**Hand-over note: classroom robot, after the customer visit**

The customer supplies schools with programming courses. Its pupils write code for an Uno-format controller and want to see it drive something. It needs a mini tracked tank robot, small enough for each pupil to have one on the desk. It expects to take 3,000 a year.

**What it must do**
- Drive straight, and turn on the spot, on table tops and hard floors indoors. Speed at least 0.25 m/s.
- Run 1 hour on a level floor from a single 3.7 V lithium cell, drawing 3.7 W on average.
- Recharge overnight from a USB charger, with the cell in place.
- Stop its tracks by one hand switch, even with a USB lead in the controller.
- Take commands from a 38 kHz infrared remote or a plug-in radio.

**What it must fit**
- A storage tray: 150 mm long, 120 mm wide and 80 mm high, without plug-in modules. Mass no more than 250 g.
- Uno format: board 68.6 x 53.3 mm, sockets at 2.54 mm pitch in rows 48.26 mm apart. Four 3.2 mm holes, from the board's middle: (-31.75, -8.89), (-31.75, 19.05), (19.05, -24.13) and (20.32, 24.13). Its signals must stay within reach for lessons.
- XBee-format radios: two rows of ten pins at 2 mm pitch, rows 22 mm apart.
- The schools' own accessories, bolted on at the front with M3 screws.

**Money and workshop**

Factory cost should stay under 40 dollars, boards and cell included, with tools written off over three years. We are a small maker of plastic learning kits. Tool money is short, so each new tool must earn its place. Our sheet cutter cannot hold press fits. Assembly is by hand at a bench.

# The design

## What a track has to pull

I size the drive at the mass limit of 250 g, which is 2.45 N. The hardest duty is turning on the spot, when both tracks skid. With a friction coefficient of 1, each track pulls 1.2 N. At the sprocket's pitch radius of 16.6 mm that is 20 mN·m. On a level floor the need is far lower.

For bearings and shafts I allow 6 N of track pull on each wheel: about 2 N of preload in each run (an estimate) and up to 1.8 N of drive.

One hour at 3.7 W needs 3.7 Wh, which is 1 Ah at 3.7 V. A 1 Ah cell would leave nothing for ageing, so I take 1.4 Ah, which still holds 1.12 Ah at four fifths of its capacity. The pouch cell measures 52 x 34 x 8 mm.

## Fitting two motors, a cell and two boards in the tray

| Choice | Taken | Rejected, and why |
|---|---|---|
| Motors | Side by side along the deck, axes 15.2 mm apart | End to end across: 2 x 36.9 = 74 mm. A 120 mm width less two tracks (32), two plates (6) and the gaps for hubs and wires (13) leaves 69 mm |
| Reduction | Three steps, 58.2:1 | Two steps, 16.6:1: 13 mN·m at the current limit, before losses, against 20. Four steps, with another 3.5:1: 0.1 m/s |
| Cell | Between deck and controller | Under the deck: about 12 mm is free between motors and front axle, too little for a cell 34 mm wide, and the 7 mm between axle and deck is too low for one 8 mm thick. On top: it covers the sockets |
| Frame | Flat sheet, tabbed together | Moulded frame: up to three more tools |
| Track | One endless loop | Hooked strips: joints that can open, and more handling |

The gearbox hangs under the deck at the rear and drives the sprockets directly. Two side plates carry the idler axle at the front. The deck falls 5° toward the idlers.

## From 12,300 rpm to the sprocket

The motors are size 130: 3 V, 12,300 rpm free, 3.5 mN·m at stall. A crown gear turns the drive from along the deck to across it (38:8). Two spur steps of 42:12 follow, all at module 0.5.

| At each sprocket | Needed | Given |
|---|---|---|
| Torque | 20 mN·m | 0.7 mN·m x 58.2, less a third lost in the gears, is 27; I rate it at 26 |
| Torque at the 0.6 A limit | 20 mN·m | about 30 mN·m |
| Speed | 0.25 m/s | 211 rpm x 104 mm a turn is 0.37 m/s free; about 0.29 at a fifth of stall torque |

Each output shaft is a steel hexagon, 2.6 mm across flats, in two brass eyelets. The 6 N acts 25 mm outside the outer eyelet, and the eyelets are 16.6 mm apart, so they carry about 15 N and 9 N. Where the shaft leaves the outer eyelet it bends under 6 x 23.4 = 140 N·mm, about 77 MPa, reversed at each turn; drawn 11SMnPb30 takes about 200, or some 130 when nickel-plated.

A brass hub with a broached hexagon passes the torque from the final gear to the shaft, and its set screw stops the shaft from sliding. The sprocket is pushed on the same hexagon. Three crush ribs take up the play, and their beads catch in a groove near the shaft's tip.

The housing's bosses reach the crown and middle gears from both sides, and a sleeve on the final gear reaches its eyelet, so no spacers have to be threaded on by hand.

## Keeping the tracks on without a tensioner

The loop has 40 links. The wheels' bands stand 0.7 mm into the free loop all round, which stretches it by 2π x 0.7 = 4.4 mm, or 1.7%. That replaces a tensioner if the TPE keeps its pull: an aged track has to be measured, and the loop shortened if it is slack. Guide lugs straddle a 6.8 mm band on each wheel with 0.3 mm a side. The sprocket's teeth end 1 mm short of the bars' crests, so they do not touch the table.

## A frame without press fits

The deck's tabs pass through slots in the side plates with 0.2 mm of play. Each long tab ends in a spring finger, which hooks 0.6 mm behind the plate. A peg on each gearbox ear squares the gearbox to the deck. Slots and a hole at the deck's front take M3 accessories.

The controller stands on 16 mm standoffs. Four 5 mm sponge pads, squeezed to 4 mm, hold the cell between it and the deck. At 35 kPa on two pads of 288 mm² that is 20 N.

All four pads keep their liners toward the cell, because prying off a stuck cell can pierce the pouch and set it on fire. On smooth liners a 20 N squeeze would let the cell slide in a fall from a desk, so a stop cut from the sheet stands 0.5 mm from each end of it. Each stop has its foot in the deck and its head under the controller. Sideways, the battery support's opening catches the cell after 0.5 mm.

## Pieces, materials and processes

| Pieces | Material | Process | What it asks of the shape |
|---|---|---|---|
| Deck, side plates, battery support, cell stops | PC, 3 mm | Laser-cut, or milled if trial cuts char the PC | Flat outlines, loose slots; relieved inside corners if milled |
| Gearbox sides, centre wall | ABS | Moulded; the sides with two slides | Draft; walls of 1.3 to 2 mm |
| Gears, sprockets, idlers | Acetal | Moulded | Thin webs, draft |
| Tracks | TPE, 80 Shore A | Moulded round a mandrel, four slides | Lugs low enough to stretch off |
| Axle caps | LDPE | Moulded | Soft bore |
| Hubs | Brass C360 | Turned, broached, cross-tapped | Hexagon bar |
| Output shafts, gear shafts, axle | 11SMnPb30 | Cut from bar, chamfered, nickel-plated; output shafts also grooved | Stock sections |
| Pads | EPDM sponge | Die-cut | Plain rectangles |
| Controller, shield | FR4 | Etched, placed, soldered | Uno outline |

That makes eleven moulds; frame and shafts need none. Motors, eyelets, standoffs, screws, cell and connectors are bought.

## One switch, three supplies

The shield plugs into the controller and repeats its sockets on top. It has its own micro-USB charging socket.

- **Motors:** a step-up converter makes 5 V behind the switch. The dual bridge drops about 2 V, which leaves the motors their 3 V. Each is chopped at 0.6 A.
- **Logic:** a second converter, or the controller's USB socket or jack, supplies 5 V. Neither lead reaches the motor supply.
- **Radio:** a regulator gives 3.3 V.

A resetting fuse on the shield limits what a fault there can draw through the cell's leads. Two wires a side drop between deck and track and run forward to the motor. The cell's leads loop round the front to the shield.

## Building it and opening it again

1. Press the eyelets into the housing's three mouldings, fit gear shafts and gears to the centre wall, and screw on both sides. Slide the final gears in from the open rear, add output shafts and set screws, and snap in the motors.
2. Screw the gearbox under the deck and push on the side plates.
3. Add axle, idlers, caps and sprockets, then stretch the tracks on.
4. Stand the cell stops in the deck. Slide the cell through the battery support and set both down between the stops. Add controller and shield, and connect the wires.

The tracks come off by hand. With the shield unplugged, four screws free the controller. No pad sticks to the cell, so it then lifts out with its support.

## Check against the brief

| Target | Verdict |
|---|---|
| 150 x 120 x 80 mm | Met: about 127 over the cell's leads, 108 over the sprocket hubs, about 74 over the terminals |
| 250 g | Not shown yet: about 215 g leaves 35 g for the boards' undrawn chips, converters and jack; finished boards have to be weighed |
| 0.25 m/s | Met: about 0.29 at rated torque |
| Driving straight | To be tested: nothing measures the tracks' speeds, so unequal motors have to be trimmed in the code |
| Turning on the spot | To be tested: 26 against 20 mN·m leaves 6 for the friction of track and bearings; the eyelets' 24 N take about 5 at a friction of 0.15, so the 0.6 A limit may have to rise, and with it the ratings of the motors' converter (1.1 A) and the cell's plug (2 A) |
| 1 hour at 3.7 W from one 3.7 V cell | Met on paper: the cell holds 5.2 Wh when new and 4.1 Wh at four fifths of its capacity, against 3.7; a timed run has to confirm it |
| Overnight charge | Met on paper: 1.4 Ah at 0.25 A is 5.6 hours, plus the taper at the end |
| One stop switch | Met: it cuts the motor supply whatever is plugged in |
| Uno and XBee formats, M3 accessories | Met: board, holes and socket rows as given, signals repeated on top; radio rows 22 mm apart; 3.4 mm hole and slots |
| Infrared and radio | Receiver and radio sockets fitted; range to be tested |
| 3,000 a year | Open: it is 60 robots a week over 50 weeks, and bench time has to be measured |
| 40 dollars | Not costed: eleven moulds over 9,000 robots, boards, cell, all other parts and labour have to be added up, and each mould weighed against a bought part. The sheet frame, one side plate for both sides and stock bar serve it |

Trade-offs, some still open:
- Ground clearance is no more than 3 mm, so this is a robot for smooth floors. Whether the schools' floors have higher strips must be asked.
- The bridge wastes 2 of its 5 V.
- The infrared receiver looks only to the left; it must look up unless the customer agrees.
- The shield covers the controller's reset button.
- The eyelets are a light fit, 0.05 mm. A gear or hub close to each flange keeps them in.
- The gearbox sides have sharp inside corners, which need radii before the moulds are cut.
- The program draws the boards' outlines, holes and main connectors; their circuits, the micro-USB socket and the jack are not drawn yet, and must be before release.

Before a robot goes to a school, a drop test on its ends, sides, top and underside has to show that the pouch stays whole against the stops and the edges of the battery support's opening. If not, these need padding.

design.py (build123d, millimetres) builds the pieces and their assembly, and ends with product, the parts list, where each made piece names the folder of its shop programs. Its other words: bodies: what moves as one, the first standing still; joins: how the copies of a body hold; joints: a tree, each at 0 in the pose drawn; holds_by: the pair that keeps a setting, or hand, or load; stops: copies that meet at the end of a range; couples: gears, screws, belts and cables; rolls: how it runs on the floor; cables: drawn only; order: each copy with the way it comes from, and how far; show: about six seconds of the product at work; along: threaded on before the wire is fixed; yearly: how many are made in a year; spec: the ratings, loads, sizes and flows of such a product; drives: what moves each axis; tolerances: datums, sizes and fits that matter, by piece. Part 1 of 2:

FILE: design.py
"""Mini tracked rover: a twin-motor gearbox under a tabbed deck, two rubber tracks, a controller board and a motor shield."""

import math

from build123d import *


# Chassis sizes run from the top of the deck, under the middle of the boards: x to the rear, y to the right, z up.
# A size that ends in _Y is a distance from the middle plane, the same on both sides.
LEFT, RIGHT = -1, 1
SIDES = LEFT, RIGHT
TILT = 5  # the deck falls toward the idlers
DRAFT, WHEEL_DRAFT, SHUT_OFF = 0.6, 1, 3.5  # degrees, on moulded walls, and on edges along which the mould shuts
LEAD_IN = 0.3
M3, M3_CLEAR = 3, 3.2
SHAFT_D = 3  # gear shafts and front axle
RUNNING_BORE, SHAFT_CLEAR = 3.2, 3.4  # moulded bores that turn on them, and that they pass

# Frame, cut from sheet
SHEET = 3
DECK_FRONT, DECK_REAR, DECK_CORNER = -46.5, 46, 6
FRAME_Y = 27.5  # inner faces of the side plates
TABS = (-24, -17), (-11.5, 8)  # from, to
SLOT_PLAY, SCREW_HOLE, AXLE_HOLE = 0.2, 3.4, 3.2
FINGER_W, FINGER_ROOT_Y, FINGER_SLIT, FINGER_BARB, FINGER_HEAD = 2.2, 13, 2.2, 0.7, 1.6  # each long tab ends in a snap finger in place of a tight fit
ACCESSORY_X, ACCESSORY_SLOT_Y, ACCESSORY_SLOT_L = -43, 12.6, 18
SERVO_SLOT_X, SERVO_SLOT = -38, (3.2, 10.4)
REAR_HOLE_X, REAR_HOLE_Y, REAR_HOLE_D = 39.5, 17, 3.5
NOSE_R = 10
ARCH_TOP, ARCH_END = (-12, 6.6), (10.5, 3.5)
TAIL_X, TAIL_TOP, TAIL_BOTTOM = 13.3, 0.5, -3.5
BELLY_END, BELLY_MID = (10.5, -6.5), (-15, -10.8)  # behind the track
NOSE_TOP_ANGLE, NOSE_BOTTOM_ANGLE = 110, 295  # where the arches leave the nose
SUPPORT_X, SUPPORT_TOP, SUPPORT_SHOULDER, SUPPORT_FLAT_Y = -5, 14.2, 6.2, 20
SUPPORT_FOOT_Y, SUPPORT_FOOT_W = 12, 8  # into the deck
SUPPORT_CREST_W, SUPPORT_CREST_Z = 8, 15.8  # under the controller board, which keeps the feet in the deck
OPENING_W, OPENING_H, OPENING_SILL = 35, 10, 2.5
STANDOFF_L, STANDOFF_AF = 16, 5.5
BOARD_SCREW_L, DECK_SCREW_L, GEARBOX_SCREW_L = 8, 9, 12  # each takes two diameters of a standoff's thread

# Cell 803450, its foam and its stops
CELL_L, CELL_W, CELL_T, CELL_TAPE = 52, 34, 8, 6.5
CELL_FRONT, CELL_Z = -26, (STANDOFF_L - CELL_T) / 2  # midway between deck and controller board, clear of the opening's cut edges
CELL_STOP_GAP, CELL_STOP_W, CELL_STOP_FOOT_W = 0.5, 10, 7  # clear of the front standoffs, the cell's leads and the USB socket's pegs
CELL_STOP_X = CELL_FRONT - CELL_STOP_GAP - SHEET / 2, CELL_FRONT + CELL_L + CELL_STOP_GAP + SHEET / 2
FOAM_L, FOAM_W, FOAM_T, FOAM_CORNER = 12, 24, 5, 1  # firm closed-cell EPDM sponge, 35 kPa when squeezed by a fifth; adhesive under a liner on each face
FOAM_X = -13.3, 19  # a pad under and a pad over each end of the cell; they squeeze it with 20 N and keep it off the solder tails
WIRE_D = 1.3

# Gearing: 8 to 38, 12 to 42, 12 to 42, which is 58.2 to 1
MODULE, PRESSURE_ANGLE, BACKLASH = 0.5, 20, 0.1
MOTOR_TEETH, CROWN_TEETH, PINION_TEETH, WHEEL_TEETH = 8, 38, 12, 42
MOTOR_SHIFT, PINION_SHIFT = 0.4, 0.3
SPUR_RATIO, CROWN_RATIO = WHEEL_TEETH / PINION_TEETH, CROWN_TEETH / MOTOR_TEETH
CENTRES = MODULE * (PINION_TEETH + WHEEL_TEETH) / 2
OUTPUT_X = 39.5
MIDDLE_X = OUTPUT_X - CENTRES
CROWN_X = MIDDLE_X - CENTRES
FACE_W, WEB_T, WHEEL_RIM_R = 2.2, 1.3, 8.5
CROWN_INNER_R, CROWN_OUTER_R, CROWN_DISC_R = 9.4, 10.6, 10.65
CROWN_INNER_TIP, CROWN_OUTER_TIP, CROWN_ROOT = 1.78, 1.72, 2.8  # from the motor's axis
CROWN_Y, CROWN_END_Y, CROWN_BORE = 2.55, 10.3, 3.1  # close on its boss and its shaft: under load it backs off 0.15, which leaves a contact ratio of 1.2
STEP_Y, STEP_END_Y = 7.8, 15.3
SLEEVE_D = 4.8
FINAL_SLEEVE_Y, FINAL_Y, SOCKET_END_Y, SOCKET_D = 5.5, 10.9, 13.8, 12.6
HUB_Y, HUB_AF, HUB_L, HUB_END_D, SET_SCREW_Y, SET_SCREW_L = 11.9, 9, 6, 8.8, 15.5, 4
HUB_PILOT, HUB_BORE_AF = 2.7, 2.65  # a broached hexagon takes the torque, and turns a flat of the shaft to the set screw
HEX_AF, HEX_L, HEX_Y, HEX_END_D = 2.6, 50, 0.6, 2.2  # 3 mm over the corners, drawn to h9
STOP_Y = 0.5  # the web in the centre wall, on which both output shafts stop
GROOVE_AT, GROOVE_W, GROOVE_D = 1, 0.8, 2.2  # from each tip; the sprocket's beads catch in the outer one
GEAR_SHAFT_L = 39
EYELET_D, EYELET_BORE, EYELET_L, EYELET_FLANGE_D, EYELET_FLANGE_T = 4, 3.1, 3, 5.5, 0.4
EYELET_SEAT = 3.95  # a light fit: a gear or hub stands close before each flange, so that no eyelet can leave its seat

# Motor, size 130
MOTOR_X, MOTOR_Y = -4, 7.6  # its front face and its axis
MOTOR_D, MOTOR_FLATS, CAN_L, END_CAP_L = 20.1, 15.1, 20, 5
NOSE_D, NOSE_L, MOTOR_SHAFT_D, MOTOR_SHAFT_L = 6.1, 1.6, 2, 9.4
MOTOR_TAB_X, MOTOR_TAB_Z, MOTOR_TAB_L = -26.5, 6.5, 2.6
MOTOR_PINION_L, MOTOR_PINION_BORE = 4.2, 2.02
COLLAR_D, COLLAR_L, COLLAR_BORE = 4.6, 3, 1.96  # the pinion's plain collar is pressed on the knurled shaft; the thin ring under its teeth is not strained

# Gearbox housing; its heights run from the level of the shafts
BOX_HALF, BOX_Y, BOX_WALL, FLOOR_T, CENTRE_Y = 11.5, 21, 1.6, 1.3, 1
AXIS_Z = -SHEET - BOX_HALF
POCKET_X, POCKET_PLAY, SLIT_X, SLIT_W = -11.9, 0.1, -6.6, 1.4
NECK_Y, NECK_END_X, CHAMBER_X, BRIDGE_END_X, FLOOR_END_X = 17.3, 4.5, 7.3, 5.6, 34.4
FRONT_SCREW_X, FRONT_SCREW_Z, SCREW_SEAT_Y, SCREW_SPLIT_Y = 0.7, 7.3, 15.3, 11
REAR_SCREW_X, REAR_SCREW_Z, REAR_SEAT_Y, REAR_BOSS_Y = 38.5, -8.5, 3.6, 10  # inboard of the final gears
TAPPING_D, TAPPING_L, TAPPING_CLEAR, TAPPING_PILOT, SCREW_BOSS_R, HEAD_ROOM = 2.9, 13, 3.1, 2.3, 3, 6.4
SPARE_X, SPARE_Z = MIDDLE_X + 11.8, 6.5  # the output hole of the gearbox's second layout
BOSS_R, CENTRE_STEP_BOSS_R, OUTER_BOSS_R, OUTER_BOSS_Y = 3.2, 2.62, 3.3, 22.5
CROWN_BOSS_Y, STEP_BOSS_Y, OUTPUT_BOSS_Y = 10.9, 15.9, 18.6  # the bosses reach each gear from both sides, and need no spacers
CENTRE_CROWN_BOSS_Y, CENTRE_STEP_BOSS_Y, CENTRE_OUTPUT_BOSS_Y = 2.5, 7.65, 5
WINDOW_X, FLOOR_WINDOW_L, FLOOR_WINDOW_Y = (CROWN_X, MIDDLE_X), 8.4, 11  # the gears dip into the floor
ARM_HALF, ARM_END_X, GRIP_X, GRIP_Y, GRIP_HALF, BARB, BARB_PLAY = 5.7, -32.3, -22, 18.3, 3.5, 1.2, 0.2
EAR_T, EAR_BASE, EAR_R, EAR_SLOT_L = 3, 12, 3.6, 4.4
PEG_X, PEG_Y, PEG_D, PEG_H, PEG_SLOT_L = 13.6, 22.6, 2.5, 2.4, 3.1  # a peg on each ear squares the gearbox to the deck

# Wheels and tracks
TRACK_Y, TRACK_W, LINKS, JOINT_LINKS = 45, 16, 40, (3, 13)
BAND_T, BAND_W, PITCH_LINE = 0.75, 11, 0.6  # heights run outward from the face that lies on the wheels
TRACK_STRETCH = 0.7  # the wheels' bands stand so far into the free track: 4.4 mm on the loop, which leaves over 1 N in each run once all play is taken up
PLATE_FROM, PLATE_TO, PLATE_L = 0.15, 1.4, 5.7
BAR_TO, BAR_L, BAR_W, BAR_FLANK, BAR_STEP_TO, BAR_STEP_W = 3, 2.4, 12, 0.2, 2, 13
JOINT_BAR_L, JOINT_BAR_W, JOINT_NOTCH, JOINT_PIN_Y, JOINT_PIN_D, SEAM_W = 2.2, 14, 0.8, 4, 1.4, 0.3
WINDOW_L, WINDOW_W = 3.3, 2.8
LUG_Y, LUG_L, LUG_T, LUG_H = 4.3, 4.8, 1.2, 1.8
POCKET_DEEP, DIMPLE_W, DIMPLE_Y, MARK_D, MARK_Y, MARK_DEEP = 0.55, 1, 7.1, 1.6, 4.7, 0.2
SPROCKET_R, SPROCKET_RIM_R, SPROCKET_TEETH, TOOTH_TIP_R = 16, 13.5, 16, 18
TOOTH_BASE, TOOTH_TIP, TOOTH_T = 3.3, 0.7, 2.2
WHEEL_W, WHEEL_BAND_W, RIM_T, RIM_ROUND, WEB_ROUND = 12, 6.8, 1.1, 0.3, 0.5
SPROCKET_WEB_Y, WHEEL_WEB_T, PAD_T, PAD_D, PAD_CENTRE_D = 46, 1.3, 0.7, 5.8, 10.5
FACE_HOLE_D, FACE_HOLE_CIRCLE = 3, 15
WHEEL_HUB_D, SPROCKET_HUB_Y, SPROCKET_HEX_Y, SPROCKET_END_Y, SPROCKET_HEX_AF = 6.2, 33, 41, 54, HEX_AF + 0.08
RIB_Y, RIB_W, RIB_GRIP, BEAD_GRIP = 46, 0.4, 0.06, 0.13  # three crush ribs in the sprocket's hexagon, each with a bead, stand so far into the shaft's flats
IDLER_X, IDLER_R, IDLER_RIM_R, IDLER_HUB_Y, IDLER_WEB_Y = -45.5, 11.5, 9.2, 30.7, 43.4
IDLER_CUP_D, IDLER_CUP_BORE, IDLER_CUP_Y = 8.6, 6.2, 49
IDLER_BORE_Y = 46.4  # the bore reaches past the middle of the track, whose pull can't cock the wheel
CAP_Y, CAP_SLEEVE_D, CAP_FLANGE_Y, CAP_D, CAP_NOSE_Y, CAP_NOSE_D, CAP_END_Y, CAP_BORE, CAP_DIMPLE_D = 46.6, 5.4, 49.4, 8.7, 50.8, 5, 52, 2.9, 2.8
AXLE_L = 100  # its plain ends lie in the soft caps, which go on and off with about 30 N

BOARD_L, BOARD_W, BOARD_T = 68.58, 53.34, 1.6
PIN_PITCH, PIN_W, PIN_HOLE, SOCKET_H, PIN_TAIL = 2.54, 0.64, 1, 8.5, 1.4
HEADER_Y = 24.13
HEADERS = {"digital low": (-20.32, -HEADER_Y, 8), "digital high": (1.524, -HEADER_Y, 8), "power": (-2.54, HEADER_Y, 8), "analogue": (-22.86, HEADER_Y, 6)}
FRONT_POSTS = (-31.75, -8.89), (-31.75, 19.05)
REAR_POST_X = {LEFT: 19.05, RIGHT: 20.32}
REAR_POSTS = tuple((REAR_POST_X[side], side * HEADER_Y) for side in SIDES)
UNO_Z, STACK_GAP, STACK_PIN_L = STANDOFF_L, 4, 10.5
UNO_TOP = UNO_Z + BOARD_T
SHIELD_Z = UNO_TOP + SOCKET_H + STACK_GAP
SHIELD_TOP = SHIELD_Z + BOARD_T
USB_MOUTH_X, USB_Y, USB_L, USB_W, USB_H = 40.6, -11.43, 16.3, 12, 10.9  # USB type B
USB_PIN_X, USB_PIN_PITCH, USB_PIN_HOLE, USB_PEG_X, USB_PEG_Y, USB_PEG_HOLE = -15, (2, 2.5), 0.92, -10.29, 6.02, 2.33
TERMINAL_X, TERMINAL_Y, TERMINAL_PITCH, TERMINAL_D, TERMINAL_H, TERMINAL_HOLE, ENTRY_Z = 28.9, 23.3, 5, 7.6, 10, 1.3, 3
DOVETAIL_PITCH, DOVETAIL_DEEP, DOVETAIL_H = 5.8, 0.5, 4.2
RECEIVER_AT, RECEIVER_HOLE = (17.6, -22.3), 0.9
RADIO_X, RADIO_ROWS, RADIO_WAYS, RADIO_PITCH, RADIO_H, RADIO_HOLE = -1.4, (4.7, -17.3), 10, 2, 4.3, 0.8  # XBee: two rows 22 apart
SWITCH_AT, SWITCH_L, SWITCH_D, SWITCH_H, SWITCH_TRAVEL, KNOB_W, KNOB_L = (-29.1, 11.2), 12.7, 5.2, 5.4, 2.5, 3, 6.3
SWITCH_PITCH, SWITCH_HOLE = 3, 1
BATTERY_SOCKET_AT, PH_PITCH, PH_W, PH_D, PH_H = (-33.5, -1.5), 2, 7.9, 6, 5.5  # JST PH
PLUG_W, PLUG_H, PLUG_IN, PLUG_OUT, PLUG_GRIP = 5.8, 3.6, 4.5, 3.2, 0.03

SIN, COS = math.sin(math.radians(TILT)), math.cos(math.radians(TILT))
LOOP_REAR_R, LOOP_FRONT_R = SPROCKET_R - TRACK_STRETCH, IDLER_R - TRACK_STRETCH  # inside the free track
SPROCKET_HEIGHT, IDLER_HEIGHT = LOOP_REAR_R + BAR_TO, LOOP_FRONT_R + BAR_TO
IDLER_Z = AXIS_Z + ((OUTPUT_X - IDLER_X) * SIN - SPROCKET_HEIGHT + IDLER_HEIGHT) / COS
WHEEL_CENTRES = math.hypot(OUTPUT_X - IDLER_X, AXIS_Z - IDLER_Z)
CHASSIS = Location((0, 0, SPROCKET_HEIGHT - OUTPUT_X * SIN - AXIS_Z * COS), (0, -TILT, 0))
ON_FACE = Align.CENTER, Align.CENTER, Align.MIN
UNDER_FACE = Align.CENTER, Align.CENTER, Align.MAX


def lean(height, draft=DRAFT):
    """What the draft adds over that height."""
    return abs(height) * math.tan(math.radians(draft))


def polar(radius, degrees, centre=(0, 0)):
    return centre[0] + radius * math.cos(math.radians(degrees)), centre[1] + radius * math.sin(math.radians(degrees))


def level(z):
    return Plane.XY.offset(z)


def outline(plane, *corners):
    with BuildSketch(plane) as sketch:
        Polygon(*corners, align=None)
    return sketch.sketch


def panel(plane, x0, x1, y0, y1, radius=0):
    with BuildSketch(plane) as sketch:
        with Locations(((x0 + x1) / 2, (y0 + y1) / 2)):
            Rectangle(abs(x1 - x0), abs(y1 - y0))
        if radius:
            fillet(sketch.vertices(), radius)
    return sketch.sketch


def discs(plane, radius, *centres):
    with BuildSketch(plane) as sketch:
        with Locations(*(centres or [(0, 0)])):
            Circle(radius)
    return sketch.sketch


def hexagon(plane, across_flats):
    with BuildSketch(plane) as sketch:
        RegularPolygon(across_flats / 2, 6, major_radius=False)
    return sketch.sketch


def row(count, pitch=PIN_PITCH):
    return [(k - (count - 1) / 2) * pitch for k in range(count)]


# ---------------------------------------------------------------- frame


def make_deck():
    """Symmetric, so that it can lie either way up."""
    back, catch = TABS[-1][1], FRAME_Y + SHEET + SLOT_PLAY
    finger = [(back - FINGER_W, FRAME_Y), (back, FRAME_Y), (back, catch), (back + FINGER_BARB, catch), (back + FINGER_BARB, catch + LEAD_IN),
              (back - LEAD_IN, catch + FINGER_HEAD), (back - FINGER_W, catch + FINGER_HEAD)]
    with BuildPart() as deck:
        with BuildSketch() as plate:
            add(panel(Plane.XY, TAIL_X + 2 * SLOT_PLAY, DECK_REAR, -FRAME_Y - SHEET, FRAME_Y + SHEET))
            fillet(plate.vertices().group_by(Axis.X)[-1], DECK_CORNER)
            add(panel(Plane.XY, DECK_FRONT, TAIL_X + 2 * SLOT_PLAY, -FRAME_Y, FRAME_Y))
            for start, end in TABS:
                add(panel(Plane.XY, start, end, -FRAME_Y - SHEET, FRAME_Y + SHEET))
            with Locations((ACCESSORY_X, 0), *[(x, side * y) for x, y in FRONT_POSTS for side in SIDES]):
                Circle(SCREW_HOLE / 2, mode=Mode.SUBTRACT)
            with Locations((SERVO_SLOT_X, 0)):
                Rectangle(*SERVO_SLOT, mode=Mode.SUBTRACT)
            with Locations(*[(x, 0) for x in CELL_STOP_X]):
                Rectangle(SHEET + SLOT_PLAY, CELL_STOP_FOOT_W + SLOT_PLAY, mode=Mode.SUBTRACT)
            for side in SIDES:
                with Locations(*[(x, side * catch) for x in (back + FINGER_SLIT / 2, back - FINGER_W - FINGER_SLIT / 2)]):
                    SlotOverall(2 * (catch - FINGER_ROOT_Y), FINGER_SLIT, rotation=90, mode=Mode.SUBTRACT)
                add(outline(Plane.XY, *[(x, side * y) for x, y in finger]))
                with Locations((ACCESSORY_X, side * ACCESSORY_SLOT_Y)):
                    SlotOverall(ACCESSORY_SLOT_L, SCREW_HOLE, rotation=90, mode=Mode.SUBTRACT)
                with Locations((sum(REAR_POST_X.values()) / 2, side * HEADER_Y)):
                    SlotCenterToCenter(REAR_POST_X[RIGHT] - REAR_POST_X[LEFT], SCREW_HOLE, mode=Mode.SUBTRACT)
                with Locations((PEG_X, side * PEG_Y)):
                    SlotOverall(PEG_SLOT_L, PEG_D + SLOT_PLAY, rotation=90, mode=Mode.SUBTRACT)
                with Locations((REAR_HOLE_X, side * REAR_HOLE_Y)):
                    Circle(REAR_HOLE_D / 2, mode=Mode.SUBTRACT)
                with Locations((SUPPORT_X, side * SUPPORT_FOOT_Y)):
                    Rectangle(SHEET + SLOT_PLAY, SUPPORT_FOOT_W + SLOT_PLAY, mode=Mode.SUBTRACT)
        extrude(amount=SHEET)
    return deck.part


def make_side_plate():
    axle = IDLER_X, IDLER_Z
    nose_top, nose_bottom = polar(NOSE_R, NOSE_TOP_ANGLE, axle), polar(NOSE_R, NOSE_BOTTOM_ANGLE, axle)
    with BuildPart() as plate:
        with BuildSketch():
            with BuildLine():
                ThreePointArc(nose_top, polar(NOSE_R, 180, axle), nose_bottom)
                ThreePointArc(nose_bottom, BELLY_MID, BELLY_END)
                RadiusArc(BELLY_END, (TAIL_X, TAIL_BOTTOM), -3.2)
                Line((TAIL_X, TAIL_BOTTOM), (TAIL_X, TAIL_TOP))
                RadiusArc((TAIL_X, TAIL_TOP), ARCH_END, -3.2)
                ThreePointArc(ARCH_END, ARCH_TOP, nose_top)
            make_face()
            with Locations(axle):
                Circle(AXLE_HOLE / 2, mode=Mode.SUBTRACT)
            for start, end in TABS:
                add(panel(Plane.XY, start - SLOT_PLAY / 2, end + SLOT_PLAY / 2, -SHEET, SLOT_PLAY), mode=Mode.SUBTRACT)
        extrude(amount=SHEET)
    return plate.part


def make_battery_support():
    half = [(FRAME_Y - SLOT_PLAY, 0), (FRAME_Y - SLOT_PLAY, SUPPORT_SHOULDER), (SUPPORT_FLAT_Y, SUPPORT_TOP),
            (SUPPORT_CREST_W / 2 + 1, SUPPORT_TOP), (SUPPORT_CREST_W / 2, SUPPORT_CREST_Z)]
    with BuildPart() as support:
        with BuildSketch():
            Polygon(*half, *[(-y, z) for y, z in reversed(half)], align=None)
            with Locations(*[(side * SUPPORT_FOOT_Y, -SHEET / 2) for side in SIDES]):
                Rectangle(SUPPORT_FOOT_W, SHEET)
            add(panel(Plane.XY, -OPENING_W / 2, OPENING_W / 2, OPENING_SILL, OPENING_SILL + OPENING_H), mode=Mode.SUBTRACT)
        extrude(amount=SHEET)
    return support.part


def make_cell_stop():
    """Its foot stands in the deck, and the controller board over its head keeps it there."""
    with BuildPart() as stop:
        with BuildSketch():
            add(panel(Plane.XY, -CELL_STOP_W / 2, CELL_STOP_W / 2, 0, CELL_Z + CELL_T))
            add(panel(Plane.XY, -CELL_STOP_FOOT_W / 2, CELL_STOP_FOOT_W / 2, -SHEET, SUPPORT_CREST_Z))
        extrude(amount=SHEET)
    return stop.part


def make_foam_pad():
    with BuildPart() as pad:
        extrude(panel(Plane.XY, -FOAM_L / 2, FOAM_L / 2, -FOAM_W / 2, FOAM_W / 2, FOAM_CORNER), FOAM_T)
    return pad.part


# ---------------------------------------------------------------- gearbox housing
# The mouldings are drawn with z outward from the middle plane and, on the left, y up.

ROOM_HALF = BOX_HALF - FLOOR_T
BULKHEAD_X = MOTOR_X + BOX_WALL
POCKET_R, POCKET_Y = MOTOR_D / 2 + POCKET_PLAY, MOTOR_Y + MOTOR_FLATS / 2 + POCKET_PLAY
ARM_Y = POCKET_Y + BOX_WALL
FRONT_SCREWS = (FRONT_SCREW_X, FRONT_SCREW_Z), (FRONT_SCREW_X, -FRONT_SCREW_Z)
GEAR_SHAFTS = (CROWN_X, 0), (MIDDLE_X, 0)
SIDE_BOSSES = (CROWN_X, CROWN_BOSS_Y), (MIDDLE_X, STEP_BOSS_Y), (OUTPUT_X, OUTPUT_BOSS_Y)
WALL_REAR = (FLOOR_END_X, -BOX_HALF), (FLOOR_END_X, -4.8), (OUTPUT_X, -3), (OUTPUT_X + 1.5, 3), (SPARE_X + 2.5, SPARE_Z + 2), (SPARE_X - 0.5, BOX_HALF)
NOSE_SEAT_R = NOSE_D / 2 + 0.05


def pocket_section(x, radius, flat, start, flare=0):
    """Half of the two motors' outline: round outside the motor's axis, flat at the side, and open toward the middle."""
    rise = math.sqrt(radius**2 - (flat - MOTOR_Y) ** 2)
    with BuildSketch(Plane.ZY.offset(-x)) as section:
        with BuildLine():
            Polyline((MOTOR_Y, radius), (start, radius + flare), (start, -radius - flare), (MOTOR_Y, -radius))
            RadiusArc((MOTOR_Y, -radius), (flat, -rise), -radius)
            Line((flat, -rise), (flat, rise))
            RadiusArc((flat, rise), (MOTOR_Y, radius), -radius)
        make_face()
    return section.sketch


def motor_room():
    with BuildPart() as room:
        extrude(pocket_section(MOTOR_X + 1, POCKET_R, POCKET_Y, 0, lean(MOTOR_Y)), -POCKET_X)
        plan = (POCKET_X - 2, 0), (MOTOR_X + lean(POCKET_Y), 0), (MOTOR_X, POCKET_Y), (MOTOR_X, BOX_Y), (POCKET_X - 2, BOX_Y)
        extrude(outline(Plane.XZ, *plan), BOX_HALF, both=True, mode=Mode.INTERSECT)
    return room.part


def chamber_plan(front):
    """The inside of the gear chamber, seen from the deck, from the bridge's edge or the bulkhead to the open rear."""
    inner, rear = BOX_Y - BOX_WALL, OUTPUT_X + 10
    return *front, (BRIDGE_END_X, NECK_Y - BOX_WALL + 0.3), (CHAMBER_X + 0.9, inner), (rear, inner), (rear, 0)


def gear_room():
    inner, seat = BOX_Y - BOX_WALL, SCREW_SEAT_Y - BOX_WALL
    with BuildPart() as room:
        plan = chamber_plan([(BULKHEAD_X - lean(seat), 0), (BULKHEAD_X, seat), (BRIDGE_END_X - lean(seat), seat)])
        extrude(outline(Plane.XZ, *plan), BOX_HALF, both=True)
        section = (0, ROOM_HALF + lean(inner)), (0, -ROOM_HALF - lean(inner)), (BOX_Y, -ROOM_HALF + lean(BOX_WALL)), (BOX_Y, ROOM_HALF - lean(BOX_WALL))
        extrude(outline(Plane.ZY, *section), 2 * OUTPUT_X, both=True, mode=Mode.INTERSECT)
        extrude(panel(level(seat), BULKHEAD_X + 0.3, BRIDGE_END_X + 1, -2.5, 2.5), NECK_Y - BOX_WALL - seat)  # cores the band between the screw heads
        for way in (1, -1):  # the front screws' bosses
            boss = panel(level(seat), MOTOR_X - 3, FRONT_SCREW_X + SCREW_BOSS_R, way * (FRONT_SCREW_Z - SCREW_BOSS_R), way * (BOX_HALF + 3), SCREW_BOSS_R)
            extrude(boss, SCREW_SPLIT_Y - seat, taper=DRAFT, mode=Mode.SUBTRACT)
    return room.part


def nose_slot(x, start, play=0):
    """The bulkhead's slot for the motor's nose, open toward the middle."""
    r = NOSE_SEAT_R - play
    with BuildSketch(Plane.ZY.offset(-x)) as slot:
        with BuildLine():
            Polyline((MOTOR_Y, r), (start, r + lean(MOTOR_Y - start)), (start, -r - lean(MOTOR_Y - start)), (MOTOR_Y, -r))
            ThreePointArc((MOTOR_Y, -r), (MOTOR_Y + r, 0), (MOTOR_Y, r))
        make_face()
    return slot.sketch


def ear_slot(side):
    with BuildSketch(Plane.XZ.offset(-BOX_HALF)) as slot:
        with Locations((REAR_POST_X[side], HEADER_Y)):
            SlotOverall(EAR_SLOT_L, M3_CLEAR, rotation=90)
    return slot.sketch


def gearbox_ear(side):
    """It is pegged into the deck, and screwed through it into the rear standoff."""
    top, screw, peg = Plane.XZ.offset(-BOX_HALF), (REAR_POST_X[side], HEADER_Y), (PEG_X, PEG_Y)
    with BuildPart() as ear:
        with BuildSketch(top):
            with BuildLine():
                Polyline(polar(EAR_R, 115, screw), polar(PEG_D, 135, peg), (PEG_X - PEG_D, BOX_Y), (screw[0] + EAR_BASE / 2, BOX_Y), polar(EAR_R, 30, screw))
                ThreePointArc(polar(EAR_R, 30, screw), polar(EAR_R, 90, screw), polar(EAR_R, 115, screw))
            make_face()
        extrude(amount=2 * EAR_T)
        split(bisect_by=Plane((0, BOX_HALF - EAR_T, HEADER_Y), z_dir=(0, 1, -lean(1))))
        extrude(ear_slot(side), 2 * EAR_T, mode=Mode.SUBTRACT)
        extrude(discs(top, PEG_D / 2, peg), -PEG_H)
        chamfer(ear.edges().group_by(Axis.Y)[-1], LEAD_IN)
    return ear.part


def floor_window(x):
    return panel(Plane.XZ.offset(BOX_HALF), x - FLOOR_WINDOW_L / 2, x + FLOOR_WINDOW_L / 2, -CENTRE_Y, FLOOR_WINDOW_Y, 1)


def rear_lug(z):
    with BuildSketch(level(z)) as lug:
        Polygon((FLOOR_END_X - 1, -BOX_HALF), (REAR_SCREW_X, -BOX_HALF), (REAR_SCREW_X, -ROOM_HALF + 0.8), (FLOOR_END_X - 1, -ROOM_HALF - 0.4), align=None)
        with Locations((REAR_SCREW_X, REAR_SCREW_Z)):
            Circle(SCREW_BOSS_R)
    return lug.sketch


def gearbox_side(side):
    inner, hook = BOX_Y - BOX_WALL, MOTOR_X - CAN_L - END_CAP_L - BARB_PLAY
    lug_end, lug_hole = (REAR_SEAT_Y, TAPPING_CLEAR) if side == LEFT else (REAR_BOSS_Y, TAPPING_PILOT - lean(REAR_BOSS_Y))
    with BuildPart() as case:
        # motor pocket
        extrude(pocket_section(MOTOR_X - 0.1, BOX_HALF, ARM_Y, 0.05), MOTOR_X - POCKET_X + 1.5)
        split(bisect_by=Plane((POCKET_X, 0, ARM_Y), z_dir=(1, 0, -lean(1, SHUT_OFF))))
        # neck and gear chamber
        plan = (MOTOR_X - 0.4, CENTRE_Y), (FLOOR_END_X + 1.2, CENTRE_Y), (FLOOR_END_X, inner), (FLOOR_END_X, BOX_Y), (CHAMBER_X, BOX_Y), (NECK_END_X, NECK_Y), (MOTOR_X - 0.2, NECK_Y)
        extrude(outline(Plane.XZ, *plan), BOX_HALF, both=True)
        add(motor_room(), mode=Mode.SUBTRACT)
        add(gear_room(), mode=Mode.SUBTRACT)
        extrude(outline(Plane.XZ.offset(-BOX_HALF), *chamber_plan([(BRIDGE_END_X - lean(NECK_Y), 0)])), 2 * FLOOR_T, dir=(0, -1, 0), mode=Mode.SUBTRACT)
        extrude(nose_slot(BULKHEAD_X + 0.2, 0), BOX_WALL + 0.4, mode=Mode.SUBTRACT)
        for x in WINDOW_X:
            extrude(floor_window(x), -2 * FLOOR_T, mode=Mode.SUBTRACT)
        # the wall's rear end, and the bosses of the shafts
        extrude(outline(level(inner), *WALL_REAR, (FLOOR_END_X, BOX_HALF)), BOX_WALL)
        extrude(discs(level(inner), OUTER_BOSS_R, (MIDDLE_X, 0), (OUTPUT_X, 0), (SPARE_X, SPARE_Z)), OUTER_BOSS_Y - inner, taper=DRAFT)
        for x, face in SIDE_BOSSES:
            extrude(discs(level(inner), BOSS_R, (x, 0)), face - inner, taper=DRAFT)
            extrude(discs(level(face), EYELET_SEAT / 2, (x, 0)), EYELET_L, mode=Mode.SUBTRACT)
        extrude(discs(level(GEAR_SHAFT_L / 2 + 0.3), SHAFT_CLEAR / 2 - 0.05, *GEAR_SHAFTS), CROWN_BOSS_Y - GEAR_SHAFT_L / 2, taper=-DRAFT, mode=Mode.SUBTRACT)
        for centre, d in (((MIDDLE_X, 0), SHAFT_D - 0.4), ((OUTPUT_X, 0), SHAFT_CLEAR), ((SPARE_X, SPARE_Z), RUNNING_BORE)):
            extrude(discs(level(OUTER_BOSS_Y), d / 2, centre), STEP_BOSS_Y - OUTER_BOSS_Y, taper=DRAFT, mode=Mode.SUBTRACT)
        # screws
        for x, z in FRONT_SCREWS:
            way = math.copysign(1, z)
            extrude(panel(level(SCREW_SEAT_Y), x - HEAD_ROOM / 2, x + HEAD_ROOM / 2, z - way * HEAD_ROOM / 2, z + way * 2 * HEAD_ROOM, 2), NECK_Y, mode=Mode.SUBTRACT)
        extrude(discs(level(SCREW_SEAT_Y), TAPPING_CLEAR / 2, *FRONT_SCREWS), SCREW_SPLIT_Y - SCREW_SEAT_Y, taper=-DRAFT, mode=Mode.SUBTRACT)
        extrude(rear_lug(CENTRE_Y), lug_end - CENTRE_Y, taper=DRAFT)
        extrude(discs(level(CENTRE_Y), lug_hole / 2, (REAR_SCREW_X, REAR_SCREW_Z)), lug_end - CENTRE_Y, taper=-DRAFT, mode=Mode.SUBTRACT)
        # snap arm, whose barb holds the motor's end cap
        for way in (1, -1):
            extrude(panel(level(MOTOR_Y), POCKET_X - 2, SLIT_X, way * ARM_HALF, way * (ARM_HALF + SLIT_W)), NECK_Y, mode=Mode.SUBTRACT)
        extrude(panel(level(POCKET_Y), ARM_END_X, POCKET_X + 1, -ARM_HALF, ARM_HALF), BOX_WALL)
        extrude(panel(level(ARM_Y), ARM_END_X, GRIP_X, -GRIP_HALF, GRIP_HALF, 0.5), GRIP_Y - ARM_Y)
        tip = POCKET_Y - POCKET_PLAY - BARB
        extrude(outline(Plane.XZ, (hook, POCKET_Y), (hook, tip), (hook - 0.5, tip), (ARM_END_X, POCKET_Y)), GRIP_HALF, both=True)
        add(gearbox_ear(side))
        if side == RIGHT:
            mirror(about=Plane.XZ, mode=Mode.REPLACE)
    return case.part


def make_gearbox_left_side():
    return gearbox_side(LEFT)


def make_gearbox_right_side():
    return gearbox_side(RIGHT)


def make_gearbox_centre_wall():
    front = MOTOR_X + 0.2
    with BuildPart() as wall:
        with BuildSketch():
            Polygon((front, BOX_HALF), (front, -BOX_HALF), (REAR_SCREW_X, -BOX_HALF), (REAR_SCREW_X + 2, REAR_SCREW_Z), *WALL_REAR[3:], align=None)
            add(discs(Plane.XY, OUTER_BOSS_R, (OUTPUT_X, 0), (SPARE_X, SPARE_Z)))
            add(discs(Plane.XY, SCREW_BOSS_R, (REAR_SCREW_X, REAR_SCREW_Z)))
        extrude(amount=CENTRE_Y, taper=DRAFT)
        face = level(CENTRE_Y)
        extrude(discs(face, BOSS_R, (CROWN_X, 0)), CENTRE_CROWN_BOSS_Y - CENTRE_Y, taper=DRAFT)
        extrude(discs(face, CENTRE_STEP_BOSS_R, (MIDDLE_X, 0)), CENTRE_STEP_BOSS_Y - CENTRE_Y, taper=DRAFT)
        extrude(discs(face, BOSS_R, (OUTPUT_X, 0)), CENTRE_OUTPUT_BOSS_Y - CENTRE_Y, taper=DRAFT)
        for centre in FRONT_SCREWS:
            extrude(discs(face, SCREW_BOSS_R - 0.2, centre), SCREW_SPLIT_Y - CENTRE_Y, taper=DRAFT)
        # a tongue fills the bulkhead's slot and completes the seat of the motor's nose
        extrude(panel(face, front, BULKHEAD_X - 0.1, 0.05 - NOSE_SEAT_R, NOSE_SEAT_R - 0.05), MOTOR_Y - CENTRE_Y - 1.5, taper=DRAFT)
        extrude(discs(Plane.ZY, NOSE_SEAT_R, (MOTOR_Y, 0)), -MOTOR_X, mode=Mode.SUBTRACT)
        for d, start, centres in ((EYELET_BORE, 0, GEAR_SHAFTS), (SHAFT_CLEAR, STOP_Y, [(OUTPUT_X, 0)]), (TAPPING_CLEAR, 0, [(REAR_SCREW_X, REAR_SCREW_Z)])):
            extrude(discs(level(start), d / 2, *centres), CENTRE_STEP_BOSS_Y, taper=-DRAFT, mode=Mode.SUBTRACT)
        extrude(discs(level(CENTRE_OUTPUT_BOSS_Y), EYELET_SEAT / 2, (OUTPUT_X, 0)), -EYELET_L, mode=Mode.SUBTRACT)
        extrude(discs(level(SCREW_SPLIT_Y), TAPPING_PILOT / 2 + 0.05, *FRONT_SCREWS), -SCREW_SPLIT_Y, taper=DRAFT, mode=Mode.SUBTRACT)
        mirror(about=Plane.XY)
    return wall.part


# ---------------------------------------------------------------- gears and shafts
# Round pieces are drawn about z, which is the distance from the middle plane.


def involute(angle):
    return math.tan(angle) - angle


def tooth_half_angle(teeth, shift, radius):
    """Half the angle that a tooth fills at that radius, without backlash."""
    alpha = math.radians(PRESSURE_ANGLE)
    base = MODULE * teeth / 2 * math.cos(alpha)
    return (math.pi / 2 + 2 * shift * math.tan(alpha)) / teeth + involute(alpha) - involute(math.acos(min(base / radius, 1)))


def gear_outline(plane, teeth, shift, turn=0, addendum=1, dedendum=1.25):
    """Involute teeth; the first stands on x, turned by that share of a pitch."""
    pitch = MODULE * teeth / 2
    root, tip = pitch + MODULE * (shift - dedendum), pitch + MODULE * (shift + addendum)
    flank = [(r, math.degrees(tooth_half_angle(teeth, shift, r) - BACKLASH / 4 / pitch)) for r in (root, (root + tip) / 2, tip)]
    step = 360 / teeth
    rising, falling = ([polar(r, way * half) for r, half in flank] for way in (-1, 1))
    with BuildLine() as tooth:
        ThreePointArc(*rising)
        Line(rising[-1], falling[-1])
        ThreePointArc(*falling)
        Line(falling[0], polar(root, step - flank[0][1]))
    with BuildSketch(plane) as gear:
        add(Face(Wire([edge.rotate(Axis.Z, (k + turn) * step) for k in range(teeth) for edge in tooth.edges()])))
    return gear.sketch


def crown_section(radius, tip):
    """A crown tooth at that radius: the rack that the motor's pinion rolls on there."""
    rolling = radius / CROWN_RATIO
    slope = math.tan(math.acos(MODULE * MOTOR_TEETH / 2 * math.cos(math.radians(PRESSURE_ANGLE)) / rolling))
    half = rolling * (math.pi / MOTOR_TEETH - tooth_half_angle(MOTOR_TEETH, MOTOR_SHIFT, rolling)) - BACKLASH / 4
    flank = [(half + (depth - rolling) * slope, MOTOR_Y - depth) for depth in (CROWN_ROOT, tip)]
    return outline(Plane.YZ.offset(radius), *flank, *[(-y, z) for y, z in reversed(flank)])


def bore_tool(d, start, end):
    """A bore with a lead-in at each end, as a half section."""
    r = d / 2
    return outline(Plane.XZ, (0, start), (r + LEAD_IN, start), (r, start + LEAD_IN), (r, end - LEAD_IN), (r + LEAD_IN, end), (0, end))


def ring(plane, inner, outer):
    with BuildSketch(plane) as sketch:
        Circle(outer)
        Circle(inner, mode=Mode.SUBTRACT)
    return sketch.sketch


def make_motor_pinion():
    tight, free = COLLAR_BORE / 2, MOTOR_PINION_BORE / 2
    with BuildPart() as pinion:
        extrude(gear_outline(Plane.XY, MOTOR_TEETH, MOTOR_SHIFT, addendum=0.9, dedendum=1.2), MOTOR_PINION_L)
        extrude(discs(Plane.XY, COLLAR_D / 2), -COLLAR_L)
        bore = (0, -COLLAR_L), (tight + LEAD_IN, -COLLAR_L), (tight, LEAD_IN - COLLAR_L), (tight, 0), (free, 0), (free, MOTOR_PINION_L), (0, MOTOR_PINION_L)
        revolve(outline(Plane.XZ, *bore), Axis.Z, mode=Mode.SUBTRACT)
    return pinion.part


def make_crown_gear():
    root = MOTOR_Y - CROWN_ROOT
    with BuildPart() as tooth:
        loft([crown_section(CROWN_INNER_R, CROWN_INNER_TIP), crown_section(CROWN_OUTER_R, CROWN_OUTER_TIP)], ruled=True)
    with BuildPart() as gear:
        extrude(discs(level(root), CROWN_DISC_R), -WEB_T)
        extrude(discs(level(root), SLEEVE_D / 2 + 0.4), CROWN_Y - root)
        extrude(gear_outline(level(root), PINION_TEETH, PINION_SHIFT), CROWN_END_Y - root)
        with PolarLocations(0, CROWN_TEETH, start_angle=180 / CROWN_TEETH):
            add(tooth.part)
        revolve(bore_tool(CROWN_BORE, CROWN_Y, CROWN_END_Y), Axis.Z, mode=Mode.SUBTRACT)
    return gear.part


def make_two_step_gear():
    with BuildPart() as gear:
        extrude(gear_outline(level(STEP_Y), WHEEL_TEETH, -PINION_SHIFT, turn=0.5), FACE_W)
        extrude(ring(level(STEP_Y), SLEEVE_D / 2 + 0.4, WHEEL_RIM_R), FACE_W - WEB_T, mode=Mode.SUBTRACT)
        extrude(gear_outline(level(STEP_Y + FACE_W), PINION_TEETH, PINION_SHIFT), STEP_END_Y - STEP_Y - FACE_W)
        revolve(bore_tool(RUNNING_BORE, STEP_Y, STEP_END_Y), Axis.Z, mode=Mode.SUBTRACT)
    return gear.part


def make_final_gear():
    with BuildPart() as gear:
        extrude(gear_outline(level(FINAL_Y), WHEEL_TEETH, -PINION_SHIFT, turn=0.5), FACE_W)
        extrude(discs(level(FINAL_Y + FACE_W), SOCKET_D / 2), SOCKET_END_Y - FINAL_Y - FACE_W)
        extrude(ring(level(FINAL_Y + WEB_T), SOCKET_D / 2, WHEEL_RIM_R), FACE_W - WEB_T, mode=Mode.SUBTRACT)
        extrude(discs(level(FINAL_Y), SLEEVE_D / 2), FINAL_SLEEVE_Y - FINAL_Y, taper=DRAFT)
        extrude(hexagon(level(HUB_Y), HUB_AF + 0.1), HUB_L, mode=Mode.SUBTRACT)  # takes the brass hub
        revolve(bore_tool(EYELET_BORE, FINAL_SLEEVE_Y, HUB_Y), Axis.Z, mode=Mode.SUBTRACT)
    return gear.part


def chamfered_bar(d, length, end_d):
    r, edge = d / 2, (d - end_d) / 2
    return outline(Plane.XZ, (0, 0), (r - edge, 0), (r, edge), (r, length - edge), (r - edge, length), (0, length))


def make_gear_hub():
    with BuildPart() as hub:
        extrude(hexagon(Plane.XY, HUB_AF), HUB_L)
        revolve(chamfered_bar(HUB_AF + 1.5, HUB_L, HUB_END_D), Axis.Z, mode=Mode.INTERSECT)
        revolve(bore_tool(HUB_PILOT, 0, HUB_L), Axis.Z, mode=Mode.SUBTRACT)
        extrude(hexagon(Plane.XY, HUB_BORE_AF), HUB_L, mode=Mode.SUBTRACT)
        extrude(discs(Plane.XZ, M3 / 2, (0, SET_SCREW_Y - HUB_Y)), -HUB_AF, mode=Mode.SUBTRACT)  # M3
    return hub.part


def make_output_shaft():
    with BuildPart() as shaft:
        extrude(hexagon(Plane.XY, HEX_AF), HEX_L)
        revolve(chamfered_bar(SHAFT_D + 0.2, HEX_L, HEX_END_D), Axis.Z, mode=Mode.INTERSECT)
        for start in (GROOVE_AT, HEX_L - GROOVE_AT - GROOVE_W):
            extrude(ring(level(start), GROOVE_D / 2, SHAFT_D), GROOVE_W, mode=Mode.SUBTRACT)
    return shaft.part


def make_gear_shaft():
    with BuildPart() as shaft:
        revolve(chamfered_bar(SHAFT_D, GEAR_SHAFT_L, SHAFT_D - 2 * LEAD_IN), Axis.Z)
    return shaft.part


def make_front_axle():
    with BuildPart() as axle:
        revolve(chamfered_bar(SHAFT_D, AXLE_L, SHAFT_D - 2 * LEAD_IN), Axis.Z)
    return axle.part


# ---------------------------------------------------------------- wheels and tracks


def wheel_rim(band, rim, web_from, web_to):
    """Half section of a wheel's rim and web: a raised band that runs between the track's lugs, and a lower rim under them."""
    b, w = WHEEL_BAND_W / 2, WHEEL_W / 2
    step, edge, root = rim + lean(w - b, WHEEL_DRAFT), band - lean(b, WHEEL_DRAFT), rim - RIM_T - lean(w + 2, WHEEL_DRAFT)
    outside = [(rim, -w), (step, -b), (edge, -b), (band, 0), (edge, b), (step, b), (rim, w)]
    inside = [(rim - RIM_T, TRACK_Y + w), (root, web_to), (0, web_to), (0, web_from), (root, web_from), (rim - RIM_T, TRACK_Y - w)]
    with BuildSketch(Plane.XZ) as section:
        Polygon(*[(r, TRACK_Y + z) for r, z in outside], *inside, align=None)
        fillet([corner for corner in section.vertices() if math.isclose(corner.X, root)], WEB_ROUND)
        fillet([corner for corner in section.vertices() if math.isclose(abs(corner.Y - TRACK_Y), w)], RIM_ROUND)
    return section.sketch


def sprocket_rib(shaft_end):
    """A crush rib on the flat toward +y, with a ramp at its mouth and a bead that lies in the shaft's groove."""
    flat, crest, bead = SPROCKET_HEX_AF / 2, HEX_AF / 2 - RIB_GRIP, HEX_AF / 2 - BEAD_GRIP
    groove_end = shaft_end - GROOVE_AT
    section = ((flat, RIB_Y), (crest, RIB_Y + 2 * LEAD_IN), (crest, groove_end - GROOVE_W), (bead, groove_end - GROOVE_W / 2), (bead, groove_end - 0.15),
               (crest, groove_end), (crest, shaft_end), (flat, shaft_end))
    with BuildPart() as rib:
        extrude(outline(Plane.YZ, *section), RIB_W / 2, both=True)
    return rib.part


def make_sprocket():
    web_to, hub_r, shaft_end = SPROCKET_WEB_Y + WHEEL_WEB_T, WHEEL_HUB_D / 2, HEX_Y + HEX_L
    holes = [polar(FACE_HOLE_CIRCLE / 2, angle) for angle in range(0, 360, 90)]
    with BuildPart() as wheel:
        revolve(wheel_rim(SPROCKET_R, SPROCKET_RIM_R, SPROCKET_WEB_Y, web_to), Axis.Z)
        with BuildSketch(level(TRACK_Y - TOOTH_T / 2)):
            with PolarLocations(0, SPROCKET_TEETH):
                root = SPROCKET_R - 0.6
                Polygon((root, -TOOTH_BASE / 2), (TOOTH_TIP_R, -TOOTH_TIP / 2), (TOOTH_TIP_R, TOOTH_TIP / 2), (root, TOOTH_BASE / 2), align=None)
        extrude(amount=TOOTH_T)
        with BuildSketch(level(web_to)):
            Circle(PAD_CENTRE_D / 2)
            with Locations(*holes):
                Circle(PAD_D / 2)
        extrude(amount=PAD_T)
        extrude(discs(level(web_to), hub_r), SPROCKET_END_Y - web_to, taper=WHEEL_DRAFT)
        fillet(wheel.edges().group_by(Axis.Z)[-1], 0.5)
        extrude(discs(level(SPROCKET_WEB_Y), hub_r), SPROCKET_HUB_Y - SPROCKET_WEB_Y, taper=WHEEL_DRAFT)
        extrude(discs(level(SPROCKET_WEB_Y), FACE_HOLE_D / 2, *holes), WHEEL_WEB_T + PAD_T, mode=Mode.SUBTRACT)
        # the bore: a round guide, a hexagon that drives and ends on the shaft's tip, and a core beyond it
        guide = RUNNING_BORE / 2
        revolve(outline(Plane.XZ, (0, SPROCKET_HUB_Y), (guide + 2 * LEAD_IN, SPROCKET_HUB_Y), (guide + lean(SPROCKET_HEX_Y - SPROCKET_HUB_Y), SPROCKET_HUB_Y + 2 * LEAD_IN), (guide, SPROCKET_HEX_Y), (0, SPROCKET_HEX_Y + guide)), Axis.Z, mode=Mode.SUBTRACT)
        extrude(hexagon(level(shaft_end), SPROCKET_HEX_AF), SPROCKET_HEX_Y - shaft_end, mode=Mode.SUBTRACT)
        with PolarLocations(0, 3):
            add(sprocket_rib(shaft_end))
        extrude(discs(level(shaft_end), 0.9), SPROCKET_END_Y - WHEEL_WEB_T - shaft_end, taper=WHEEL_DRAFT, mode=Mode.SUBTRACT)
    return wheel.part


def make_idler():
    web_to = IDLER_WEB_Y + WHEEL_WEB_T
    with BuildPart() as wheel:
        revolve(wheel_rim(IDLER_R, IDLER_RIM_R, IDLER_WEB_Y, web_to), Axis.Z)
        extrude(discs(level(IDLER_WEB_Y), WHEEL_HUB_D / 2), IDLER_HUB_Y - IDLER_WEB_Y, taper=WHEEL_DRAFT)
        extrude(discs(level(web_to), IDLER_CUP_D / 2), IDLER_CUP_Y - web_to, taper=WHEEL_DRAFT)
        extrude(discs(level(IDLER_CUP_Y), IDLER_CUP_BORE / 2), IDLER_BORE_Y - IDLER_CUP_Y, taper=WHEEL_DRAFT, mode=Mode.SUBTRACT)
        revolve(bore_tool(RUNNING_BORE, IDLER_HUB_Y, IDLER_BORE_Y), Axis.Z, mode=Mode.SUBTRACT)
    return wheel.part


def make_axle_cap():
    r, sleeve, nose, dimple = CAP_BORE / 2, CAP_SLEEVE_D / 2, CAP_NOSE_D / 2, CAP_DIMPLE_D / 2
    with BuildPart() as cap:
        revolve(outline(Plane.XZ, (0, AXLE_L / 2), (r, AXLE_L / 2), (r, CAP_Y + LEAD_IN), (r + LEAD_IN, CAP_Y), (sleeve, CAP_Y), (sleeve + lean(CAP_FLANGE_Y - CAP_Y), CAP_FLANGE_Y),
                        (CAP_D / 2, CAP_FLANGE_Y), (CAP_D / 2, CAP_NOSE_Y - LEAD_IN), (CAP_D / 2 - LEAD_IN, CAP_NOSE_Y), (nose, CAP_NOSE_Y), (nose, CAP_END_Y - LEAD_IN), (nose - LEAD_IN, CAP_END_Y),
                        (dimple, CAP_END_Y), (dimple - LEAD_IN, CAP_END_Y - 0.8), (0, CAP_END_Y - 0.8)), Axis.Z)
    return cap.part


WRAP = math.asin((LOOP_REAR_R - LOOP_FRONT_R) / WHEEL_CENTRES)
RUN = WHEEL_CENTRES * math.cos(WRAP)

SPROCKET_ARC, IDLER_ARC = (LOOP_REAR_R + PITCH_LINE) * (math.pi + 2 * WRAP), (LOOP_FRONT_R + PITCH_LINE) * (math.pi - 2 * WRAP)
TRACK_PITCH = (2 * RUN + SPROCKET_ARC + IDLER_ARC) / LINKS
WINDOW_OFFSET = (PLATE_L - WINDOW_L) / 2
IDLER_CENTRE = -RUN, LOOP_FRONT_R - LOOP_REAR_R  # from the sprocket's axis, with the lower run level


def on_track(s):
    """The place at s along the pitch line, clockwise from the bottom of the sprocket: x runs along the track and y outward."""
    s %= LINKS * TRACK_PITCH
    if s < RUN:
        return Location((-s, -LOOP_REAR_R, 0), 180)
    if s < RUN + IDLER_ARC:
        angle = -90 - math.degrees((s - RUN) / (LOOP_FRONT_R + PITCH_LINE))
        return Location((*polar(LOOP_FRONT_R, angle, IDLER_CENTRE), 0), angle - 90)
    slope, s = 2 * math.degrees(WRAP), s - RUN - IDLER_ARC
    if s < RUN:
        return Location((*polar(s, slope, polar(LOOP_FRONT_R, 90 + slope, IDLER_CENTRE)), 0), slope)
    angle = 90 + slope - math.degrees((s - RUN) / (LOOP_REAR_R + PITCH_LINE))
    return Location((*polar(LOOP_REAR_R, angle), 0), angle - 90)


def track_loop(height):
    """The outline of the free track, so high above its inner face."""
    big, small, top = LOOP_REAR_R + height, LOOP_FRONT_R + height, 90 + 2 * math.degrees(WRAP)
    with BuildSketch() as loop:
        with BuildLine():
            ThreePointArc(polar(big, -90), polar(big, 0), polar(big, top))
            Line(polar(big, top), polar(small, top, IDLER_CENTRE))
            ThreePointArc(polar(small, top, IDLER_CENTRE), polar(small, 180, IDLER_CENTRE), polar(small, -90, IDLER_CENTRE))
            Line(polar(small, -90, IDLER_CENTRE), polar(big, -90))
        make_face()
    return loop.sketch


def track_link(kind):
    """A plate with its stepped cross bar, pockets and guide lugs. Every second bar has round marks, and a joint has a second bar."""
    end = PLATE_L / 2
    bar_end, bar_middle = BAR_L - end, BAR_L / 2 - end
    top, crest = Plane.XZ.offset(-PLATE_TO), Plane.XZ.offset(-BAR_TO)
    with BuildPart() as link:
        extrude(panel(Plane.XY, -end, end, PLATE_FROM, PLATE_TO), TRACK_W / 2)
        extrude(panel(level(LUG_Y - LUG_T / 2), -LUG_L / 2, LUG_L / 2, -LUG_H, PLATE_FROM), LUG_T)
        bar = outline(Plane.XY, (-end, PLATE_TO), (bar_end, PLATE_TO), (bar_end - BAR_FLANK, BAR_TO), (BAR_FLANK - end, BAR_TO))
        extrude(bar, BAR_STEP_W / 2)
        extrude(panel(level(BAR_W / 2), -end, end, BAR_STEP_TO, BAR_TO), BAR_STEP_W, mode=Mode.SUBTRACT)
        if kind == "joint":
            seam = bar_end - BAR_FLANK
            extrude(panel(Plane.XY, seam, seam + JOINT_BAR_L, PLATE_TO, BAR_TO), JOINT_BAR_W / 2)
            extrude(panel(crest, WINDOW_OFFSET - WINDOW_L / 2, end, 0, WINDOW_W / 2), BAR_TO - PLATE_TO, mode=Mode.SUBTRACT)
            extrude(panel(crest, -end, JOINT_NOTCH - end, 0, JOINT_NOTCH), BAR_TO - PLATE_TO, mode=Mode.SUBTRACT)
            extrude(panel(crest, seam - SEAM_W, seam, 0, BAR_W / 2), MARK_DEEP, mode=Mode.SUBTRACT)
            extrude(discs(crest, JOINT_PIN_D / 2, *[(seam + x, JOINT_PIN_Y) for x in row(2, JOINT_PIN_D + SEAM_W)]), POCKET_DEEP, mode=Mode.SUBTRACT)
        else:
            with BuildSketch(top):
                with BuildLine():
                    rim = Polyline((end - 0.6, WINDOW_W / 2 + 0.8), (end - 0.6, TRACK_W / 2 - 0.7), (bar_end + 0.4, TRACK_W / 2 - 0.7))
                    RadiusArc(rim @ 1, rim @ 0, -6)
                make_face()
                with Locations((bar_middle, DIMPLE_Y)):
                    Rectangle(DIMPLE_W, DIMPLE_W)
            extrude(amount=POCKET_DEEP, mode=Mode.SUBTRACT)
        if kind == "marked":
            extrude(discs(crest, MARK_D / 2, (bar_middle, MARK_Y)), MARK_DEEP, mode=Mode.SUBTRACT)
        mirror(about=Plane.XY)
    return link.part


def link_station(k):
    """Where the middle of that link lies on the pitch line; the window of link 0 is on the sprocket's rearmost tooth."""
    return -(LOOP_REAR_R + PITCH_LINE) * math.pi / 2 - k * TRACK_PITCH - WINDOW_OFFSET


def make_track():
    """Of TPE, 80 Shore A."""
    places = [on_track(link_station(k)) for k in range(LINKS)]
    kinds = ["joint" if k in JOINT_LINKS else "plain" if k % 2 else "marked" for k in range(LINKS)]
    with BuildPart() as track:
        extrude(track_loop(BAND_T), BAND_W / 2, both=True)
        extrude(track_loop(0), BAND_W / 2, both=True, mode=Mode.SUBTRACT)
        for kind in ("plain", "marked", "joint"):
            with Locations(*[place for place, its in zip(places, kinds) if its == kind]):
                add(track_link(kind))
        with Locations(*[place * Pos(WINDOW_OFFSET, 0, 0) for place in places]):
            Box(WINDOW_L, 2 * PLATE_TO, WINDOW_W, mode=Mode.SUBTRACT)
    return track.part


# ---------------------------------------------------------------- boards


def usb_holes():
    pins = [(USB_MOUTH_X + USB_PIN_X + k * USB_PIN_PITCH[0], USB_Y + y, USB_PIN_HOLE) for k in (0, 1) for y in row(2, USB_PIN_PITCH[1])]
    return pins + [(USB_MOUTH_X + USB_PEG_X, USB_Y + side * USB_PEG_Y, USB_PEG_HOLE) for side in SIDES]


def board_outline():
    x, y = BOARD_L / 2, BOARD_W / 2
    return (x, y), (2.54 - x, y), (2.54 - x, y - 2.54), (-x, y - 5.08), (-x, -11.18), (2.54 - x, -13.72), (2.54 - x, 1.52 - y), (4.06 - x, -y), (x, -y)


def bare_board(posts, holes):
    holes = [*holes, *[(x, y, M3_CLEAR) for x, y in posts], *[(x + pin, y, PIN_HOLE) for x, y, ways in HEADERS.values() for pin in row(ways)]]
    with BuildPart() as board:
        with BuildSketch():
            Polygon(*board_outline(), align=None)
            for x, y, d in holes:
                with Locations((x, y)):
                    Circle(d / 2, mode=Mode.SUBTRACT)
        extrude(amount=BOARD_T)
    return board.part


def make_controller_board():
    return bare_board(FRONT_POSTS + REAR_POSTS, usb_holes())


SHIELD_POSTS = *FRONT_POSTS, REAR_POSTS[1]


def make_motor_shield():
    terminals = [(TERMINAL_X + x, side * TERMINAL_Y, TERMINAL_HOLE) for side in SIDES for x in row(2, TERMINAL_PITCH)]
    receiver = [(RECEIVER_AT[0] + x, RECEIVER_AT[1], RECEIVER_HOLE) for x in row(3)]
    switch = [(SWITCH_AT[0], SWITCH_AT[1] + y, SWITCH_HOLE) for y in row(3, SWITCH_PITCH)]
    radio = [(RADIO_X + x, y, RADIO_HOLE) for x in row(RADIO_WAYS, RADIO_PITCH) for y in RADIO_ROWS]
    return bare_board(SHIELD_POSTS, terminals + receiver + switch + radio)


# ---------------------------------------------------------------- bought parts


def header_body(ways):
    """Socket strip of 2.54 mm pitch, with a funnel over each contact."""
    with BuildPart() as body:
        Box(ways * PIN_PITCH, PIN_PITCH, SOCKET_H, align=ON_FACE)
        for x in row(ways):
            extrude(panel(level(SOCKET_H), x - 0.85, x + 0.85, -0.85, 0.85), -0.6, taper=40, mode=Mode.SUBTRACT)
        with Locations(*[(x, 0, SOCKET_H) for x in row(ways)]):
            Box(PIN_W, PIN_W, STACK_PIN_L - BOARD_T - STACK_GAP, align=UNDER_FACE, mode=Mode.SUBTRACT)
    return body.part


def make_socket_strip(ways):
    with BuildPart() as strip:
        add(header_body(ways))
        with Locations(*[(x, 0) for x in row(ways)]):
            Box(PIN_W, PIN_W, BOARD_T + PIN_TAIL, align=UNDER_FACE)
    return strip.part


def make_stacking_pins(ways):
    with BuildPart() as pins:
        with Locations(*[(x, 0) for x in row(ways)]):
            Box(PIN_W, PIN_W, STACK_PIN_L, align=UNDER_FACE)
    return pins.part
